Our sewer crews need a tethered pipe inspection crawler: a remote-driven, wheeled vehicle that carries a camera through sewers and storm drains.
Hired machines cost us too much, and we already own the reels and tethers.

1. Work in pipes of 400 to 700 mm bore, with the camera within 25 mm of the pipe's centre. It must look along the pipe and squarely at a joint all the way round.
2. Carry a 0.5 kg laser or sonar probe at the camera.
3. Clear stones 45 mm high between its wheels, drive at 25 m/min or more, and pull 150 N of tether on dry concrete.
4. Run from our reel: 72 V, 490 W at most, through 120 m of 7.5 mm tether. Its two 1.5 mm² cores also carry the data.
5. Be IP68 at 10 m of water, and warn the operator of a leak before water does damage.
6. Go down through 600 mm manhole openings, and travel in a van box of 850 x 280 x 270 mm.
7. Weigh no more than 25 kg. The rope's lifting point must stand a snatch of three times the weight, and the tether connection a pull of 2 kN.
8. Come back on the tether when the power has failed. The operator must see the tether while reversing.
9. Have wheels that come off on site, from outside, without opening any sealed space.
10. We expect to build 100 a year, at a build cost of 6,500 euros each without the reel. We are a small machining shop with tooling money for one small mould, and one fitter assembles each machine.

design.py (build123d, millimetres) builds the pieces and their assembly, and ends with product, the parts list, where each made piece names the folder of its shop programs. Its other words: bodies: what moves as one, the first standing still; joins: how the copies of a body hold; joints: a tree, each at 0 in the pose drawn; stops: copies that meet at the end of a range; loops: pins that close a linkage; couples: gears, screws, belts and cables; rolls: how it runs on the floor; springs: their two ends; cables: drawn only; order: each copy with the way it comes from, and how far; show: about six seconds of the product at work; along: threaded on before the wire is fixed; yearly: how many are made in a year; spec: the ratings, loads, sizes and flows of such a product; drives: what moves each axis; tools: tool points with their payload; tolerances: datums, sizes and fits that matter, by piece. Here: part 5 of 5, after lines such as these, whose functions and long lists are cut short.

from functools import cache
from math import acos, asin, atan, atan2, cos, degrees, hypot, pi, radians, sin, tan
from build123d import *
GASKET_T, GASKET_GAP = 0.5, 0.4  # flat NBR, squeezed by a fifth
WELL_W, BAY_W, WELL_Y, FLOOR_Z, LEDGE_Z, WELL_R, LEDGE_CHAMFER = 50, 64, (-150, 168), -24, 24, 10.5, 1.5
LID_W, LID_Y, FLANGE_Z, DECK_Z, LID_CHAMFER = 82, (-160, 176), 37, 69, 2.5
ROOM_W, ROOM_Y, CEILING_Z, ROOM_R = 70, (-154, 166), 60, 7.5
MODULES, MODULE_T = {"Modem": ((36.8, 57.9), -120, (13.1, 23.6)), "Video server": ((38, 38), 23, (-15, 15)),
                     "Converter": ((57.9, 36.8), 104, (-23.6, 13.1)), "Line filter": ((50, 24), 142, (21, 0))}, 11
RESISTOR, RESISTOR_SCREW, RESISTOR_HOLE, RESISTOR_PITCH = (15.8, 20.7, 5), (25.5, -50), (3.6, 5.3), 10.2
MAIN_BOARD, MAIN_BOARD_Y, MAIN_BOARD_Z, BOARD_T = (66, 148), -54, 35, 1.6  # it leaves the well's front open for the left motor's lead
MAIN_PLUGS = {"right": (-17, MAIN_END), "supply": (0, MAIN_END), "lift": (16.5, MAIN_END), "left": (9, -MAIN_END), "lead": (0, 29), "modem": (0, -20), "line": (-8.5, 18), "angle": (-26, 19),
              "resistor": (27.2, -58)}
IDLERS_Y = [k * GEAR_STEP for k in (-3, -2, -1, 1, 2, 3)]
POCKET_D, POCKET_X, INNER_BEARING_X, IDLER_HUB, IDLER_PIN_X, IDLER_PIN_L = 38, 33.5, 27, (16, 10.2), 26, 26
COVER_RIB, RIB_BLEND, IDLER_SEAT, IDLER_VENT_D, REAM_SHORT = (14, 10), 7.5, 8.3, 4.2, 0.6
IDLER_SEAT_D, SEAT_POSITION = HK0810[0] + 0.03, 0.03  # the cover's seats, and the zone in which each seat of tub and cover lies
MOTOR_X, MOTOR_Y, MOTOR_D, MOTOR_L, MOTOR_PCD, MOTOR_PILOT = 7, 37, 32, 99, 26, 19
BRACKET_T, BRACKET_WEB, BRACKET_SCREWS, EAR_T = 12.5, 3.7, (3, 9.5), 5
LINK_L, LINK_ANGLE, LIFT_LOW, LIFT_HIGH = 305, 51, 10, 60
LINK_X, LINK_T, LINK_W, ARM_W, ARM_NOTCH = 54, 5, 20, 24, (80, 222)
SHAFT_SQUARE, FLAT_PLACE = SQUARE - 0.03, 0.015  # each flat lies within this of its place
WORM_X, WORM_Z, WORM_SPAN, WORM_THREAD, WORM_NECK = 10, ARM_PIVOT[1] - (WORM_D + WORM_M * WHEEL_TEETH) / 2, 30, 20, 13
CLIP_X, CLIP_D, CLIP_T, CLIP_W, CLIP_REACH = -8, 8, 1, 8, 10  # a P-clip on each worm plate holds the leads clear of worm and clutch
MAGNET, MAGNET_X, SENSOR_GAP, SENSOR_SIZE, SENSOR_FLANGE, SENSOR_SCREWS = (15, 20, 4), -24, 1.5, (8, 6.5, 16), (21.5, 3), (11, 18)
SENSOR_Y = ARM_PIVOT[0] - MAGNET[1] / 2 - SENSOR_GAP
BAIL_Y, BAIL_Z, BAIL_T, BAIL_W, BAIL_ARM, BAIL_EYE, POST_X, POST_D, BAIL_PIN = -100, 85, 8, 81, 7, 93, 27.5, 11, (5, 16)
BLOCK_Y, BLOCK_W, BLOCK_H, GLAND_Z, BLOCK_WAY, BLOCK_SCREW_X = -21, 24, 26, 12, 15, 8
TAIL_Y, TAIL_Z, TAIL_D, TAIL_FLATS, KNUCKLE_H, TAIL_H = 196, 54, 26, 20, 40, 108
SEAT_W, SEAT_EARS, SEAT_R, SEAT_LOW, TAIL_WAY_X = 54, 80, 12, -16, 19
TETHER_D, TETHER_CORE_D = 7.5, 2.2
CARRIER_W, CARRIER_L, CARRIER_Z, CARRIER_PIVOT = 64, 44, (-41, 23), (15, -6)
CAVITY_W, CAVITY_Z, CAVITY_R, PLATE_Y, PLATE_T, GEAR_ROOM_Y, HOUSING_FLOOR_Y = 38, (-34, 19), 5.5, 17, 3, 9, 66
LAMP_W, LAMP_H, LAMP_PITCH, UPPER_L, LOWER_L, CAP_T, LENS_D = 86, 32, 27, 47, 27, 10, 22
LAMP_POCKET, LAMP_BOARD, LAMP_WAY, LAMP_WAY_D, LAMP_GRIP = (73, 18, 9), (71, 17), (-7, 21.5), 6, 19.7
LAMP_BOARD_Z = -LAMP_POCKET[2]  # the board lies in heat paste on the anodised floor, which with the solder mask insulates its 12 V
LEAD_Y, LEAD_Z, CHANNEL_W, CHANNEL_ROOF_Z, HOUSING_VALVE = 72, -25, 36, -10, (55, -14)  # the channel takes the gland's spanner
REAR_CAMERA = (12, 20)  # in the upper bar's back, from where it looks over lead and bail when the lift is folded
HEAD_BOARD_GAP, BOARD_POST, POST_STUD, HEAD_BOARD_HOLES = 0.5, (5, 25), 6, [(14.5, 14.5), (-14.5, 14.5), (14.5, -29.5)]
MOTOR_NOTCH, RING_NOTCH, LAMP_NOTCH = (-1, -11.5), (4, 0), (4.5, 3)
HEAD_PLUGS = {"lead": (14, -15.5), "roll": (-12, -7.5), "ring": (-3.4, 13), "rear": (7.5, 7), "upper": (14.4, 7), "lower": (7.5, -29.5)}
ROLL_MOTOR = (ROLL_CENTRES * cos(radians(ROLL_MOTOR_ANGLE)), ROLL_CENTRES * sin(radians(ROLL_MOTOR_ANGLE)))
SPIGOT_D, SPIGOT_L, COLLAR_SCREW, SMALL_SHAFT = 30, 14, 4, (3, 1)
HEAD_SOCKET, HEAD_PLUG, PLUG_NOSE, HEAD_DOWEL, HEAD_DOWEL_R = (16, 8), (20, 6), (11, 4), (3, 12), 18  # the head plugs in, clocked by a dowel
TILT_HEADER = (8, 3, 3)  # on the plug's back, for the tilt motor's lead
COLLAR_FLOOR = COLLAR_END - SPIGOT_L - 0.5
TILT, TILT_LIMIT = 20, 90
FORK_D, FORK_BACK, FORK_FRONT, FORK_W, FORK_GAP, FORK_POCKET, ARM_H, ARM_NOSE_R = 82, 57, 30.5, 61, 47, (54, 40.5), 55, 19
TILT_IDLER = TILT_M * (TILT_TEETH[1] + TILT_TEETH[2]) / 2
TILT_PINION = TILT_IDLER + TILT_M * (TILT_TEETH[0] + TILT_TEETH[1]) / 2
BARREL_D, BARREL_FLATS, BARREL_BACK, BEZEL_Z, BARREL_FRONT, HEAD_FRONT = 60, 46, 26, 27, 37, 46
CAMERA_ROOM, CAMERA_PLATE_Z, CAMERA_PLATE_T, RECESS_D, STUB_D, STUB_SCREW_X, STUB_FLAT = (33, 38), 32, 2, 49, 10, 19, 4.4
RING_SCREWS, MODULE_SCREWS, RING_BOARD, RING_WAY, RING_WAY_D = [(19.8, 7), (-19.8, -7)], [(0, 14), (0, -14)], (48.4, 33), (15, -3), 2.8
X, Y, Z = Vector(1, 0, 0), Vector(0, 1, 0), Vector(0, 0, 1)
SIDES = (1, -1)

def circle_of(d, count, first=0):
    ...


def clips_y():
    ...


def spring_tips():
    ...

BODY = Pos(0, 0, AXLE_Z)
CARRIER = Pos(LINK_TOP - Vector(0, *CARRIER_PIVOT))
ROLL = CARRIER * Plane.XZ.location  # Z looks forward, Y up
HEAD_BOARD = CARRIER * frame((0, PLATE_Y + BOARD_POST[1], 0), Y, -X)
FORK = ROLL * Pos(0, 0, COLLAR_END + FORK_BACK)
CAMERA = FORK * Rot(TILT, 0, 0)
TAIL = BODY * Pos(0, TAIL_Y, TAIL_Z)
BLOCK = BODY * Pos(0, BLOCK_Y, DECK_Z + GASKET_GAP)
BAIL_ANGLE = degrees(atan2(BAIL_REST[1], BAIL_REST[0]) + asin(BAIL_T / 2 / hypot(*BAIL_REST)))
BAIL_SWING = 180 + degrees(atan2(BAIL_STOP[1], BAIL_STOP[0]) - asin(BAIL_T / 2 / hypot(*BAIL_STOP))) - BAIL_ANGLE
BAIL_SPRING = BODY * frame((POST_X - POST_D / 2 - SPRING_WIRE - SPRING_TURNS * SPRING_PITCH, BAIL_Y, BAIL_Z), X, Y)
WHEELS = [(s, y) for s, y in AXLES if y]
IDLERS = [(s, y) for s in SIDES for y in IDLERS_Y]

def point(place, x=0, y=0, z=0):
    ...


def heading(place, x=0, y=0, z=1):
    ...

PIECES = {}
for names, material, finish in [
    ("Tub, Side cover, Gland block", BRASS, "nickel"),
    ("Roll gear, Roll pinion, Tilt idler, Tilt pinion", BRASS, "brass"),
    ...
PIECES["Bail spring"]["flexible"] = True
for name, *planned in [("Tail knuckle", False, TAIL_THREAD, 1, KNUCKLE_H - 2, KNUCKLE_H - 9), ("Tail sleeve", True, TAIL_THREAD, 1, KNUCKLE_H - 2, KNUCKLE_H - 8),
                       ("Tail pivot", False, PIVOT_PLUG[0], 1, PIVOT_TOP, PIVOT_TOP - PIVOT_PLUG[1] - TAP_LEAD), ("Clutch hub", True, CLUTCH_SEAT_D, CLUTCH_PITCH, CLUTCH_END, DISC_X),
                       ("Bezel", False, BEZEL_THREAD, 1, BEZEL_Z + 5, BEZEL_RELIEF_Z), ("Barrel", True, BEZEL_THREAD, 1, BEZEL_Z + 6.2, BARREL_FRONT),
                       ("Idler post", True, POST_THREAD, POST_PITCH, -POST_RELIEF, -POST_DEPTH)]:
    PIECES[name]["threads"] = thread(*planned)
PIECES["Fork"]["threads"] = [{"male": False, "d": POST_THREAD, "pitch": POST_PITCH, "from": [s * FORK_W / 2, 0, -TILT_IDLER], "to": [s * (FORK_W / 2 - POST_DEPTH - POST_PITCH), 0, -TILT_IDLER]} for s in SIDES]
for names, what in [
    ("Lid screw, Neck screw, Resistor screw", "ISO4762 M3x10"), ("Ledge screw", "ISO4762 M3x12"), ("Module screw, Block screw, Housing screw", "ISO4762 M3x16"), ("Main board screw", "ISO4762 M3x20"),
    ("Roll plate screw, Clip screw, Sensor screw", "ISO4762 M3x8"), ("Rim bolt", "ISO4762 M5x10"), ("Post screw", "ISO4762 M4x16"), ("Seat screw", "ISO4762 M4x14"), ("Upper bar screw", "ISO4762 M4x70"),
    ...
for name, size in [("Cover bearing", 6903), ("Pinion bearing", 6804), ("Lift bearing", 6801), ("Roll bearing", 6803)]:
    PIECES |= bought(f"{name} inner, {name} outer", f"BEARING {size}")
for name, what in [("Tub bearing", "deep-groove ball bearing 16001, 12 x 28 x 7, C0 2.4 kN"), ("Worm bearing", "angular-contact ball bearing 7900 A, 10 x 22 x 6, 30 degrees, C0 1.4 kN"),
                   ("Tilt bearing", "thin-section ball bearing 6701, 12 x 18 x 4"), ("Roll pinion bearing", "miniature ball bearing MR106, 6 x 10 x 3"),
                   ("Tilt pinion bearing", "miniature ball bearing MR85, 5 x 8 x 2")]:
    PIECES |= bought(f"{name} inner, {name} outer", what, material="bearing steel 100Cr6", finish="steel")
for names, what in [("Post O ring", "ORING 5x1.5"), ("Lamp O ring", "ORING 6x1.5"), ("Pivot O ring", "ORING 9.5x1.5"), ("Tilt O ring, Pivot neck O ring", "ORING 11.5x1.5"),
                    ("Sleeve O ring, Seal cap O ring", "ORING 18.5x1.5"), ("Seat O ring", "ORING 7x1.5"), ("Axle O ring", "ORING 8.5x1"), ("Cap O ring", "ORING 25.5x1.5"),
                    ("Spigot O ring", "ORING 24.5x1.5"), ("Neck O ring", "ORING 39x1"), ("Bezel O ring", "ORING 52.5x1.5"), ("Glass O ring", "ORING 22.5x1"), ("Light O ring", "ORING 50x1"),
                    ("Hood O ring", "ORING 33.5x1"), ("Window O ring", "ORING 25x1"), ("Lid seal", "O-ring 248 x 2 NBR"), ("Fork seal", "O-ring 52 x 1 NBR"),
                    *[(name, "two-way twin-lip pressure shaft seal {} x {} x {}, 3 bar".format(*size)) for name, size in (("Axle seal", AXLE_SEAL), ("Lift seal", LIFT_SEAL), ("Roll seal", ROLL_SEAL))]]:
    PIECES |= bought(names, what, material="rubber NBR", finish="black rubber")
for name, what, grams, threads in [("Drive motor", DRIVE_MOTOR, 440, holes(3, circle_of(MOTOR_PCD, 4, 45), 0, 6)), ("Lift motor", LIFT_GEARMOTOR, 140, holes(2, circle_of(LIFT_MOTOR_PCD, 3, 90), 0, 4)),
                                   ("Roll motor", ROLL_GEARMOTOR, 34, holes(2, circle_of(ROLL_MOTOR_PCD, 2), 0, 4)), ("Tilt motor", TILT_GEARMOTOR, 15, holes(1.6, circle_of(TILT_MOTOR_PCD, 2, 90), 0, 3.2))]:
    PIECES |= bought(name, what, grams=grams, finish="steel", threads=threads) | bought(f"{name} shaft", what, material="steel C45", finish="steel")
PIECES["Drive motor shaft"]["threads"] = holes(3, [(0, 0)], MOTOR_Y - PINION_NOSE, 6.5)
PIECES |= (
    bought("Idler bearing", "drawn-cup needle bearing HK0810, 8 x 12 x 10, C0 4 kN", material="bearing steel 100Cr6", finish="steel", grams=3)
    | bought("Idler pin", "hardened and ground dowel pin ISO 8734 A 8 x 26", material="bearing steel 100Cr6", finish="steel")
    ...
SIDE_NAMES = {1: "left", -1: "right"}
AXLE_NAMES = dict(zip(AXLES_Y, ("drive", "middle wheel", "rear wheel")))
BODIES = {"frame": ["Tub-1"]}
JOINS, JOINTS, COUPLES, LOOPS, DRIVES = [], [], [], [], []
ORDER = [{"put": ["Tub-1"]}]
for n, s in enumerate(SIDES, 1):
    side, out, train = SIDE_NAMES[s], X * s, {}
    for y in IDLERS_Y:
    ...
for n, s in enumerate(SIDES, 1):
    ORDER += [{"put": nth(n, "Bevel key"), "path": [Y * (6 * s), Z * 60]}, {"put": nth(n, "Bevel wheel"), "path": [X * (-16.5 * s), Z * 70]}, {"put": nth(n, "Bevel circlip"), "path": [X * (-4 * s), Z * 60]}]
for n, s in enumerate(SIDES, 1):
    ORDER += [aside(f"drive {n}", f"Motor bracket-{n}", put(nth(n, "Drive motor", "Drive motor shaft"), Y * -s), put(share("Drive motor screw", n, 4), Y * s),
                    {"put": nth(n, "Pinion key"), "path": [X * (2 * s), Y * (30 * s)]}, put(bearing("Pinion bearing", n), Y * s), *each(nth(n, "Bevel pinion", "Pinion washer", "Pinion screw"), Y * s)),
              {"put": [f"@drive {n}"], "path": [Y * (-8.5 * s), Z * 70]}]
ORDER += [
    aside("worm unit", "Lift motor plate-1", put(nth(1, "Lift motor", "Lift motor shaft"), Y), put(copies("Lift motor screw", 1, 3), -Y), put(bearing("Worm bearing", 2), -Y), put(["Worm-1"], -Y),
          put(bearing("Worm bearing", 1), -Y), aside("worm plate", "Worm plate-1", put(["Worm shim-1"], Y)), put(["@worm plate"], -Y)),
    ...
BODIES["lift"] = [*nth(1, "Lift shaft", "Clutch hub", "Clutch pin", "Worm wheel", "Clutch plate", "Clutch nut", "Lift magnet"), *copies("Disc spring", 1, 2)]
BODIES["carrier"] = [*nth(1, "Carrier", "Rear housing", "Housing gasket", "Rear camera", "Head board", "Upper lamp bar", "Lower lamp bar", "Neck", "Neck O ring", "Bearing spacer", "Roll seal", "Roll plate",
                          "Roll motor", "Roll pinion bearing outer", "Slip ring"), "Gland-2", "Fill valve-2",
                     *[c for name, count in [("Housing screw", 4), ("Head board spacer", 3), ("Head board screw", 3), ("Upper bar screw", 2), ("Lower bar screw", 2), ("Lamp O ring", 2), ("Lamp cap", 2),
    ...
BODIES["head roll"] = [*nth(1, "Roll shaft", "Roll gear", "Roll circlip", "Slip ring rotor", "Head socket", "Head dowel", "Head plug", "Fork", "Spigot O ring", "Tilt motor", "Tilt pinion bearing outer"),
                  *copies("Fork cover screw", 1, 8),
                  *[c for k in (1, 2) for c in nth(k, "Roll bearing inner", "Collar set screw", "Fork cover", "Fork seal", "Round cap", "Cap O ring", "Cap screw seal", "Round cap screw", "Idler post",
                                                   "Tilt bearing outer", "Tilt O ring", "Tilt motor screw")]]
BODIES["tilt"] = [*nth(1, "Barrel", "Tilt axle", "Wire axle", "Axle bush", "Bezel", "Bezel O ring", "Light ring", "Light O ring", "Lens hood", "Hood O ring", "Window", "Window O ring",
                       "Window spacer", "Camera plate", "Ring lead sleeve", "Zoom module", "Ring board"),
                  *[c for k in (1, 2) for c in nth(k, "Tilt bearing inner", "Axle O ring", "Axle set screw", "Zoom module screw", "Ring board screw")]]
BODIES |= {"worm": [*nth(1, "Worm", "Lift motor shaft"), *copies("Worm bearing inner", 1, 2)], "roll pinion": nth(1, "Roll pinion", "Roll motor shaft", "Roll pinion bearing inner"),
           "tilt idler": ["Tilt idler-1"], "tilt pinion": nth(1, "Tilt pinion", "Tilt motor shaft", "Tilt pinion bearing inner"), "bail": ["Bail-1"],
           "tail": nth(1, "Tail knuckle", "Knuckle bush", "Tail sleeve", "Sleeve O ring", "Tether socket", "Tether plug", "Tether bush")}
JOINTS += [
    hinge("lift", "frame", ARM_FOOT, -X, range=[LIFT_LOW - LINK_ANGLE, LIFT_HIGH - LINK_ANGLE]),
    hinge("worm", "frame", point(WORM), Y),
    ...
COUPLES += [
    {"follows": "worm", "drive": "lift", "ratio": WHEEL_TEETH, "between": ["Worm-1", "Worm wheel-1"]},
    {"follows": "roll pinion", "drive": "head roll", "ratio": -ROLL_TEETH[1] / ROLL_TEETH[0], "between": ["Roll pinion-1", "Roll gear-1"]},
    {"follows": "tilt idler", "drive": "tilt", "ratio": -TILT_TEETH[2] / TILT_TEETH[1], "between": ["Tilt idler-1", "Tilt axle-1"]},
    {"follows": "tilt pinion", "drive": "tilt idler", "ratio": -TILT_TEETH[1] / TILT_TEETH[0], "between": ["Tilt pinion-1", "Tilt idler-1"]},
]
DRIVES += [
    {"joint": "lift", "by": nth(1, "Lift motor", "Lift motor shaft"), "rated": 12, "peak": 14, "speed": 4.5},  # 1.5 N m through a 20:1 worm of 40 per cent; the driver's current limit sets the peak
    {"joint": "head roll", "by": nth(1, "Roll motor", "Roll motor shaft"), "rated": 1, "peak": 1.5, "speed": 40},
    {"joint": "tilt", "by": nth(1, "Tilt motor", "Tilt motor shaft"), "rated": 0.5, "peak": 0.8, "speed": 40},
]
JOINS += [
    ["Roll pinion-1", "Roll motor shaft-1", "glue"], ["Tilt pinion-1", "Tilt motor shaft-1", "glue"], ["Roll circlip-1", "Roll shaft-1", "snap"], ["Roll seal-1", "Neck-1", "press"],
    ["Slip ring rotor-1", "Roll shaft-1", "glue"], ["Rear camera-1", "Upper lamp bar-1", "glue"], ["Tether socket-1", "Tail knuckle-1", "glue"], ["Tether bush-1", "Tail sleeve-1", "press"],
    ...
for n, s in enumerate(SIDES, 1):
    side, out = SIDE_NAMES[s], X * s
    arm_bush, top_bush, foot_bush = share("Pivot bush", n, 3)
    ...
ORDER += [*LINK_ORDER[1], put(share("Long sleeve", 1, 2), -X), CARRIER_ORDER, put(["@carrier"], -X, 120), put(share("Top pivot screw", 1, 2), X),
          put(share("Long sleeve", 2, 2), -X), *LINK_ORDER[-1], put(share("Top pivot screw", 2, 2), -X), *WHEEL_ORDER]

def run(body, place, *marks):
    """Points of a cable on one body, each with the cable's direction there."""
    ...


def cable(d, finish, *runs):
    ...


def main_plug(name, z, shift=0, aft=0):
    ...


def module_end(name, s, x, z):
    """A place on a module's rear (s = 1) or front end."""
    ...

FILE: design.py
def through_clips(x, z):
    """Forward through both P-clips, at x and z from the middle of their loops."""
    return [((CLIP_X + x, y, LEDGE_Z + EAR_T + CLIP_T + CLIP_D / 2 + z), -Y) for y in (clips_y()[1] + CLIP_W, clips_y()[0] - CLIP_W / 2)]


def head_plug(name, shift=0, height=BOARD_T + 1):
    return HEAD_PLUGS[name][0] + shift, HEAD_PLUGS[name][1], height


def arch(name, u, v):
    """From a socket of the head board, in an arch that leaves room to unplug it, and forward past the board at u and v."""
    top, foot = Vector(*head_plug(name, 0, ARCH_H)), Vector(u, v, ARCH_H)
    return run("carrier", HEAD_BOARD, (head_plug(name), Z), (top, Z), ((top + foot) / 2 + Z * (foot - top).length / 2, foot - top), (foot, -Z), ((u, v, -2), -Z))


def lamp_way(s, x):
    """From the carrier's cavity up (s = 1) or down to a lamp bar's middle."""
    y, z, turn = LAMP_WAY[1], CARRIER_Z[s > 0] + s * LAMP_H / 2, CAVITY_Z[s > 0] - s * 4.5
    return ((x, y + 5.5, turn), -Y), ((x, y, turn + s * 5.5), Z * s), ((x, y, z - s * 5.5), Z * s)


def lamp_lead(s, plug, *past):
    x, z = LAMP_WAY[0] - 0.9, CARRIER_Z[s > 0] + s * LAMP_H / 2
    return cable(1.6, "red plastic", arch(plug, *past), run("carrier", CARRIER, *lamp_way(s, x), ((x, LAMP_WAY[1] - 5.5, z), -Y), ((x, -LAMP_BOARD_Z, z), -Y)))


ORANGE, GLAND_LEVEL, LEAD_WAY_Y, MODULE_Z = "#e8502a rubber", DECK_Z + GASKET_GAP + GLAND_Z, BLOCK_Y + BLOCK_WAY, CEILING_Z - MODULE_T
CORE_BEND, PLUG_BACK = 3 * TETHER_CORE_D, HEAD_PLUG[1] - FORK_BACK - SPIGOT_L
ARCH_H, NOTCH_V, GLAND_END = 9, CAVITY_Z[1] - 1.8, LEAD_Y - 8 - PLATE_Y - BOARD_POST[1]
POLES, LEAD_CORES = list(zip(SIDES, ("red plastic", "black plastic"))), list(zip(SIDES, ("red plastic", "blue plastic")))
# Each lead from lid to tub lies in a loop, so that it is plugged in with the lid held 60 above. The head lead's contacts go into their housings after it has passed its glands,
# and its cores make a turn in the rear housing, so that they are plugged in with that held 60 off. The zoom module's leads reach it outside the barrel.
CABLES = [
    cable(TETHER_D, ORANGE, run("tail", TAIL, ((0, 0, KNUCKLE_H + 30), Z), ((0, 0, TAIL_H + 10), Z)),
          run("frame", Pos(), ((-8, 330, 290), Y), ((-20, 470, 130), (0, 0.6, -1)), ((-20, 620, 4), Y))),
    *[cable(TETHER_CORE_D, colour, run("tail", TAIL, ((1.2 * s, 0, 16), -Z), ((1.2 * s, 0, CORE_BEND), -Z)),
            run("frame", TAIL, (((1.2 + CORE_BEND) * s, 0, 0), X * s), (((TAIL_WAY_X - CORE_BEND) * s, 0, 0), X * s), ((TAIL_WAY_X * s, -CORE_BEND, 0), -Y)),
            run("frame", BODY, (module_end("Line filter", 1, TAIL_WAY_X * s, TAIL_Z), -Y))) for s, colour in POLES],
    *[cable(TETHER_CORE_D, colour, run("frame", BODY, (module_end("Line filter", -1, 10 * s, TAIL_Z), -Y), (module_end("Converter", 1, 10 * s, TAIL_Z), -Y))) for s, colour in POLES],
    cable(4, "grey plastic", run("frame", BODY, ((-25, 106, MODULE_Z), -Z), ((-25, 118, 37), Y), ((-25, 148, 37), Y), ((-16.5, 160, 28.5), (1, 0, -1)), ((-8, 148, 20), -Y), ((-8, 132, 20), -Y),
                                 *through_clips(1.5, -1.2), (main_plug("supply", 4, -1, -2), -Y))),
    cable(1.6, "white plastic", run("frame", BODY, ((-15, 133, MODULE_Z), -Z), ((-22.9, 148, 39.1), Y), ((-14.4, 160, 30.6), (1, 0, -1)), ((-5.9, 148, 22.1), -Y), ((-5.9, 132, 24), -Y),
                                    *through_clips(-1.4, 2.1), ((MAIN_PLUGS["line"][0], 19, 40), -Y), (main_plug("line", 5), -Y))),
    cable(3, "blue plastic", run("frame", BODY, (module_end("Modem", 1, -16, 54), Y), ((-22, -54, 54), Y), ((-12.5, -44.5, 53), X), ((-3, -54, 52.5), -Y), ((-3, -64.5, 52.5), -Y), (main_plug("modem", 8, -3), -Z))),
    cable(2.6, "blue plastic", run("frame", BODY, (module_end("Modem", 1, 15, 57.5), Y), (module_end("Video server", -1, 15, 57.5), Y))),
    cable(2, "yellow plastic", run("frame", BODY, (main_plug("modem", 8, 7), Z), ((7, -66, 51), Y), ((7, -40, 51), Y), ((13.25, -33.5, 51), X), ((19.5, -40, 51), -Y), ((19.5, -70, 51), -Y),
                                   ((25.75, -76.5, 51), X), ((32, -70, 51), Y), ((32, -30, 51), Y), (module_end("Video server", -1, 12, 52), Y))),
    cable(3.2, "black plastic", run("frame", BODY, ((MOTOR_X - 14.5, -132, 0), -X), ((-17.7, -132, 10.2), Z), ((-7.5, -132, 20), X), ((-3.5, -132.5, 20), (1, -0.2, 0)), ((8, -142, 29), (0.35, -0.1, 1)),
                                    (main_plug("left", 5.5, 0, -4), Y), (main_plug("left", 5.5), Y))),
    cable(3.2, "black plastic", run("frame", BODY, ((-MOTOR_X - 10.3, 132, 10.3), (-1, 0, 1)), ((-22, 120, 24), (0.3, -1, 0.4)), *through_clips(-2.1, -0.7), (main_plug("right", 5), -Y))),
    cable(2.6, "black plastic", run("frame", BODY, ((WORM_X, 155, WORM_Z + 9.5), Z), ((WORM_X, 147, 42.5), -Y), ((-7, 112, 41), -Y), *through_clips(1, 2.3),
                                    ((3, 28.5, 44), X), ((7, 28.5, 44), X), (main_plug("lift", 5, 0, -3), -Y))),
    cable(1.6, "grey plastic", run("frame", BODY, ((MAGNET_X, SENSOR_Y - SENSOR_SIZE[1], 48), -Y), ((-32.5, 20, 48), -Y), ((-32.5, -52, 48), -Y), ((-27, -57.5, 48), X), ((-21.5, -52, 48), Y),
                                   (main_plug("angle", 13, 1, -6), (-0.3, 1, 0)), (main_plug("angle", 7), -Z))),
    *[cable(1.8, colour, run("frame", BODY, ((1.2 * s, BLOCK_Y + 8, GLAND_LEVEL), Y), ((1.2 * s, LEAD_WAY_Y, GLAND_LEVEL - 7), -Z), ((0, LEAD_WAY_Y + 1.2 * s, CEILING_Z - 1), -Z),
                             ((-6, LEAD_WAY_Y + 1.2 * s, 53), -X), ((-20, LEAD_WAY_Y, 53 + 1.2 * s), -X), ((-28, -14, 53 + 1.2 * s), -Y), ((-28, -30, 53 + 1.2 * s), -Y), ((-20, -38, 53 + 1.2 * s), X),
                             ((-10, -38, 53 + 1.2 * s), X), ((0, -28, 52 + 1.2 * s), Y), (main_plug("lead", 8, 0, 6 + 1.2 * s), -Z))) for s, colour in LEAD_CORES],
    cable(6.4, ORANGE, run("frame", BLOCK, ((0, 8, GLAND_Z), -Y), ((0, -22, GLAND_Z), -Y), ((0, -43, GLAND_Z + 21), Z)),
          run("lift", Pos(), ((14, -2, 258), Z)), run("carrier", CARRIER, ((0, LEAD_Y + 22, LEAD_Z), -Y), ((0, LEAD_Y - 8, LEAD_Z), -Y))),
    *[cable(1.8, colour, run("carrier", HEAD_BOARD, ((0, LEAD_Z - s, GLAND_END), -Z), ((-6, LEAD_Z - s, GLAND_END - 6), -X), ((-15 - s, -16, 17.5), (0, 1, 0.1)), ((-15 - s, 4, 20.5), Y),
                             ((-5, 14 + s, 20.5), X), ((4, 14 + s, 20.5), X), ((14 + s, 4, 20.5), -Y), (head_plug("lead", s, 8), -Z), (head_plug("lead", s), -Z))) for s, colour in LEAD_CORES],
    cable(1.6, "black plastic", run("carrier", HEAD_BOARD, ((-ROLL_MOTOR[0], ROLL_MOTOR[1] + 6.5, 11.5), Y), ((-6, 1, 11.5), Y), ((-11.2, 6.2, 11.5), -X), ((-16.4, 1, 11.5), -Y),
                                    (head_plug("roll", -1.5), -Z))),
    cable(2.4, "yellow plastic", arch("ring", MOTOR_NOTCH[0] - RING_NOTCH[0] / 2, -2.4)),
    cable(1.4, "black plastic", arch("rear", -LAMP_WAY[0] - 0.9, NOTCH_V),
          run("carrier", CARRIER, *lamp_way(1, LAMP_WAY[0] + 0.9), ((LAMP_WAY[0] + 0.9, UPPER_L - REAR_CAMERA[1], CARRIER_Z[1] + LAMP_H / 2), Y))),
    lamp_lead(1, "upper", 0.9 - LAMP_WAY[0], NOTCH_V),
    lamp_lead(-1, "lower", MOTOR_NOTCH[0] - 1.7, CAVITY_Z[0] + 2.5),
    cable(2.4, "yellow plastic", run("head roll", ROLL, ((0, 0, 11 - PLATE_Y - PLATE_T), Z), ((0, 0, COLLAR_FLOOR - HEAD_SOCKET[1]), Z))),
    cable(1.6, "black plastic", run("head roll", FORK, ((4, 1.5, -TILT_PINION - 4.2), (0, 1, -0.8)), ((-1, 7, PLUG_BACK + 9), (-1, 0, -0.2)), ((-7.4, 0, PLUG_BACK + 7), (0, -1, -0.15)),
                                    ((0, -7.6, PLUG_BACK + 5.2), (1, 0, -0.15)), ((7.4, -2, PLUG_BACK + 3.4), (0, 1, -0.15)), ((TILT_HEADER[1] / 2, 3.6, PLUG_BACK + 1.7), -X))),
    *[cable(1.5, colour, run("head roll", FORK, ((4.6, s - 1, PLUG_BACK), Z), ((7, s, -TILT_PINION - 7), (0.4, 0, 1)), ((14, s, -TILT_PINION - 0.5), X), ((27, s, -TILT_PINION - 0.5), X),
                             ((33.3, s, -TILT_PINION + 5.8), Z), ((33.3, 6 * s, -TILT_IDLER), Z), ((34.2, s, -6), Z)),
            run("tilt", CAMERA, ((28, s, 0), -X), ((19.8, s, 0.8), -X), ((15, s, -4), -Z), ((15, s, -14.6), -Z), ((10.2, s, -19.4), -X), ((-4, s, -19.4), -X), ((-11 + s, 7, -19.4), Y),
                ((-4, 14 - s, -19.4), X), ((4, 14 - s, CAMERA_PLATE_Z - 48), (1, 0, 1)))) for s, colour in LEAD_CORES],
    cable(1.2, "red plastic", run("tilt", CAMERA, ((13.5, RING_WAY[1], 14), (0.5, 0, 1)), ((*RING_WAY, 21), Z), ((*RING_WAY, CAMERA_PLATE_Z + 1), Z),
                                  ((RING_WAY[0] + 4, RING_WAY[1], CAMERA_PLATE_Z + 5), X))),
    *[cable(1.4, colour, run("frame", BODY, ((RESISTOR_SCREW[0] + s * RESISTOR_PITCH / 2, RESISTOR_SCREW[1] + RESISTOR_HOLE[1] - RESISTOR[1], 57.5), -Y), ((21, -90, 56 + s), -Y), ((21, -135, 56 + s), -Y),
                             ((26.5, -140.5, 56 + s), X), ((32, -135, 56 + s), Y), (main_plug("resistor", 21 + s, 0, s - 7), Y), (main_plug("resistor", 13, 0, s), -Z), (main_plug("resistor", 8, 0, s), -Z))) for s, colour in POLES],
]

product = {
    "name": "Tethered pipe inspection crawler",
    "yearly": 100,
    "pieces": PIECES,
    "bodies": BODIES,
    "joins": JOINS,
    "joints": JOINTS,
    "stops": [{"joint": "lift", "at": LIFT_LOW - LINK_ANGLE, "between": ["Lift link-1", "Short sleeve-3"]}, {"joint": "lift", "at": LIFT_HIGH - LINK_ANGLE, "between": ["Lift arm-1", "Short sleeve-5"]}]
    + [{"joint": "tail", "at": at, "between": ["Tail knuckle-1", "Tail seat-1"]} for at in (0, 90)]
    + [{"joint": "bail", "at": 0, "between": ["Bail-1", "Gland block-1"]}, {"joint": "bail", "at": round(BAIL_SWING, 1), "between": ["Bail-1", "Lid-1"]}],
    "loops": LOOPS,
    "springs": [{"copy": "Bail spring-1", "from": ["frame", point(BAIL_SPRING, *spring_tips()[0])], "to": ["bail", point(BAIL_SPRING, *spring_tips()[1])]}],
    "couples": COUPLES,
    "drives": DRIVES,
    "rolls": {"along": -Y, "wheels": [[f"{SIDE_NAMES[s]} {AXLE_NAMES[y]}", f"Tyre-{k}"] for k, (s, y) in enumerate(WHEELS, 1)]},
    "tools": [{"on": "Barrel-1", "at": point(CAMERA, z=HEAD_FRONT), "payload_kg": 0.5}],
    # 72 V 7.5 A: the reel's supply, by 120 m of tether (2 x 1.5 mm2, 2.8 ohm) and the tail pivots to line filter and converter. The reel's stop button cuts this rail, and a lost link halts all motion.
    #   With every load at its peak the converter takes 360 W: 6.7 A at 53 V, against its limit of 36 V. The filter's chokes keep it off the carrier, which the line pair takes by J8 and J5 to the modem.
    #   The modem's switch joins the zoom module (J5) and the video server, which it also feeds; the server encodes the rear camera's video and carries the controller's serial line, both from J5.
    # 24 V 16 A: converter to main board J1; fuse F1; 14 A at most are drawn. Left and right drive motors and their encoders: J2 and J3, on two bridges of four N-channel MOSFETs, switched synchronously.
    #   A shunt in each motor's lead and its amplifier give 0.25 V/A, driving or braking. At 6 A either way a comparator clears that side's latch, and the bridge is off until the next pulse sets it again.
    #   The converter takes nothing back: above 25.5 V the controller switches the braking resistor (2.6 A, 65 W) across the rail, by Q4 and J10.
    #   Above 28 V neither latch can be set, which guards the rail if that fails. Lift motor and encoder: U4 (DRV8871), J4, limited to 0.24 A, which is 14 N m at the lift.
    #   No axis has a brake: the worm holds the lift and the gearheads hold the head. The wheels are held by their bridges; without supply they roll, so that the reel can hold the crawler and haul it out.
    # 12 V 2 A: U5 on the main board, by J6 and the orange lead to the head board's J1. Roll and tilt motors (0.4 A peak) and their encoders: U2 (DRV8848) there, J2 and J3.
    #   Lamp bars (0.3 A each): Q1, J5 and J6. Rear camera: J4. Tilt motor, zoom module and ring board (0.15 A): J3, the slip ring and the head's plug; the module's gravity sensor gives roll and tilt their zero.
    # 5 V: U6 on the main board (90 mA) and U3 on the head board (45 mA), for controllers, sensors and encoders. The main controller runs on a crystal, with one UART to the server and one to the head.
    #   Lift sensor: J9 on the main board, which also carries the attitude sensor. Each board has a pressure sensor: one watches the body's gas, the other that of carrier, lamps and head.
    "cables": CABLES,
    "order": ORDER,
    # Held closer than usual: the seats of the idler pins, six of which enter a cover at once, and the squares that carry the lift arms
    "tolerances": {"Tub": {"features": [{"at": [s * (IDLER_PIN_X + POCKET_X) / 2, y, 0], "size": "H7", "position": SEAT_POSITION} for s, y in IDLERS]},
                   "Side cover": {"features": [{"at": [y, 0, IDLER_SEAT / 2], "size": "H7", "position": SEAT_POSITION} for y in IDLERS_Y]},
                   "Lift shaft": {"features": [{"at": [x, y, s * (LINK_X + LINK_T / 2)], "place": FLAT_PLACE} for s in SIDES for x, y in circle_of(SHAFT_SQUARE, 4)]}},
    "show": [
        {"move": {"lift": LIFT_LOW - LINK_ANGLE, "tilt": -TILT, "tail": 90}, "seconds": 1.2},
        {"light": True, "seconds": 0.3},
        {"move": {"roll": 400}, "seconds": 1.5},
        {"move": {"lift": LIFT_HIGH - LINK_ANGLE}, "seconds": 1.2},
        {"move": {"tilt": -TILT - 80}, "seconds": 0.8},
        {"move": {"head roll": 360}, "seconds": 1.8},
        {"move": {"lift": 0, "tilt": 0}, "seconds": 0.8},
    ],
    "spec": {"grams": 22000, "volts": 72, "watts": 490, "ip": 68,
             # a snatch of three times its weight on the bail, the tether's breaking pull, and 10 m of water
             "loads": [{"on": "Bail-1", "newtons": 660, "way": heading(BODY * Rot(BAIL_ANGLE, 0, 0), 0, 1, 0), "at": point(BODY * Pos(0, BAIL_Y, BAIL_Z) * Rot(BAIL_ANGLE, 0, 0), 0, BAIL_EYE + 8)},
                       {"on": "Tail sleeve-1", "newtons": 2000, "way": Z, "at": point(TAIL, z=KNUCKLE_H + 30)}, {"in": "Tub-1", "bar": 1}]},
}
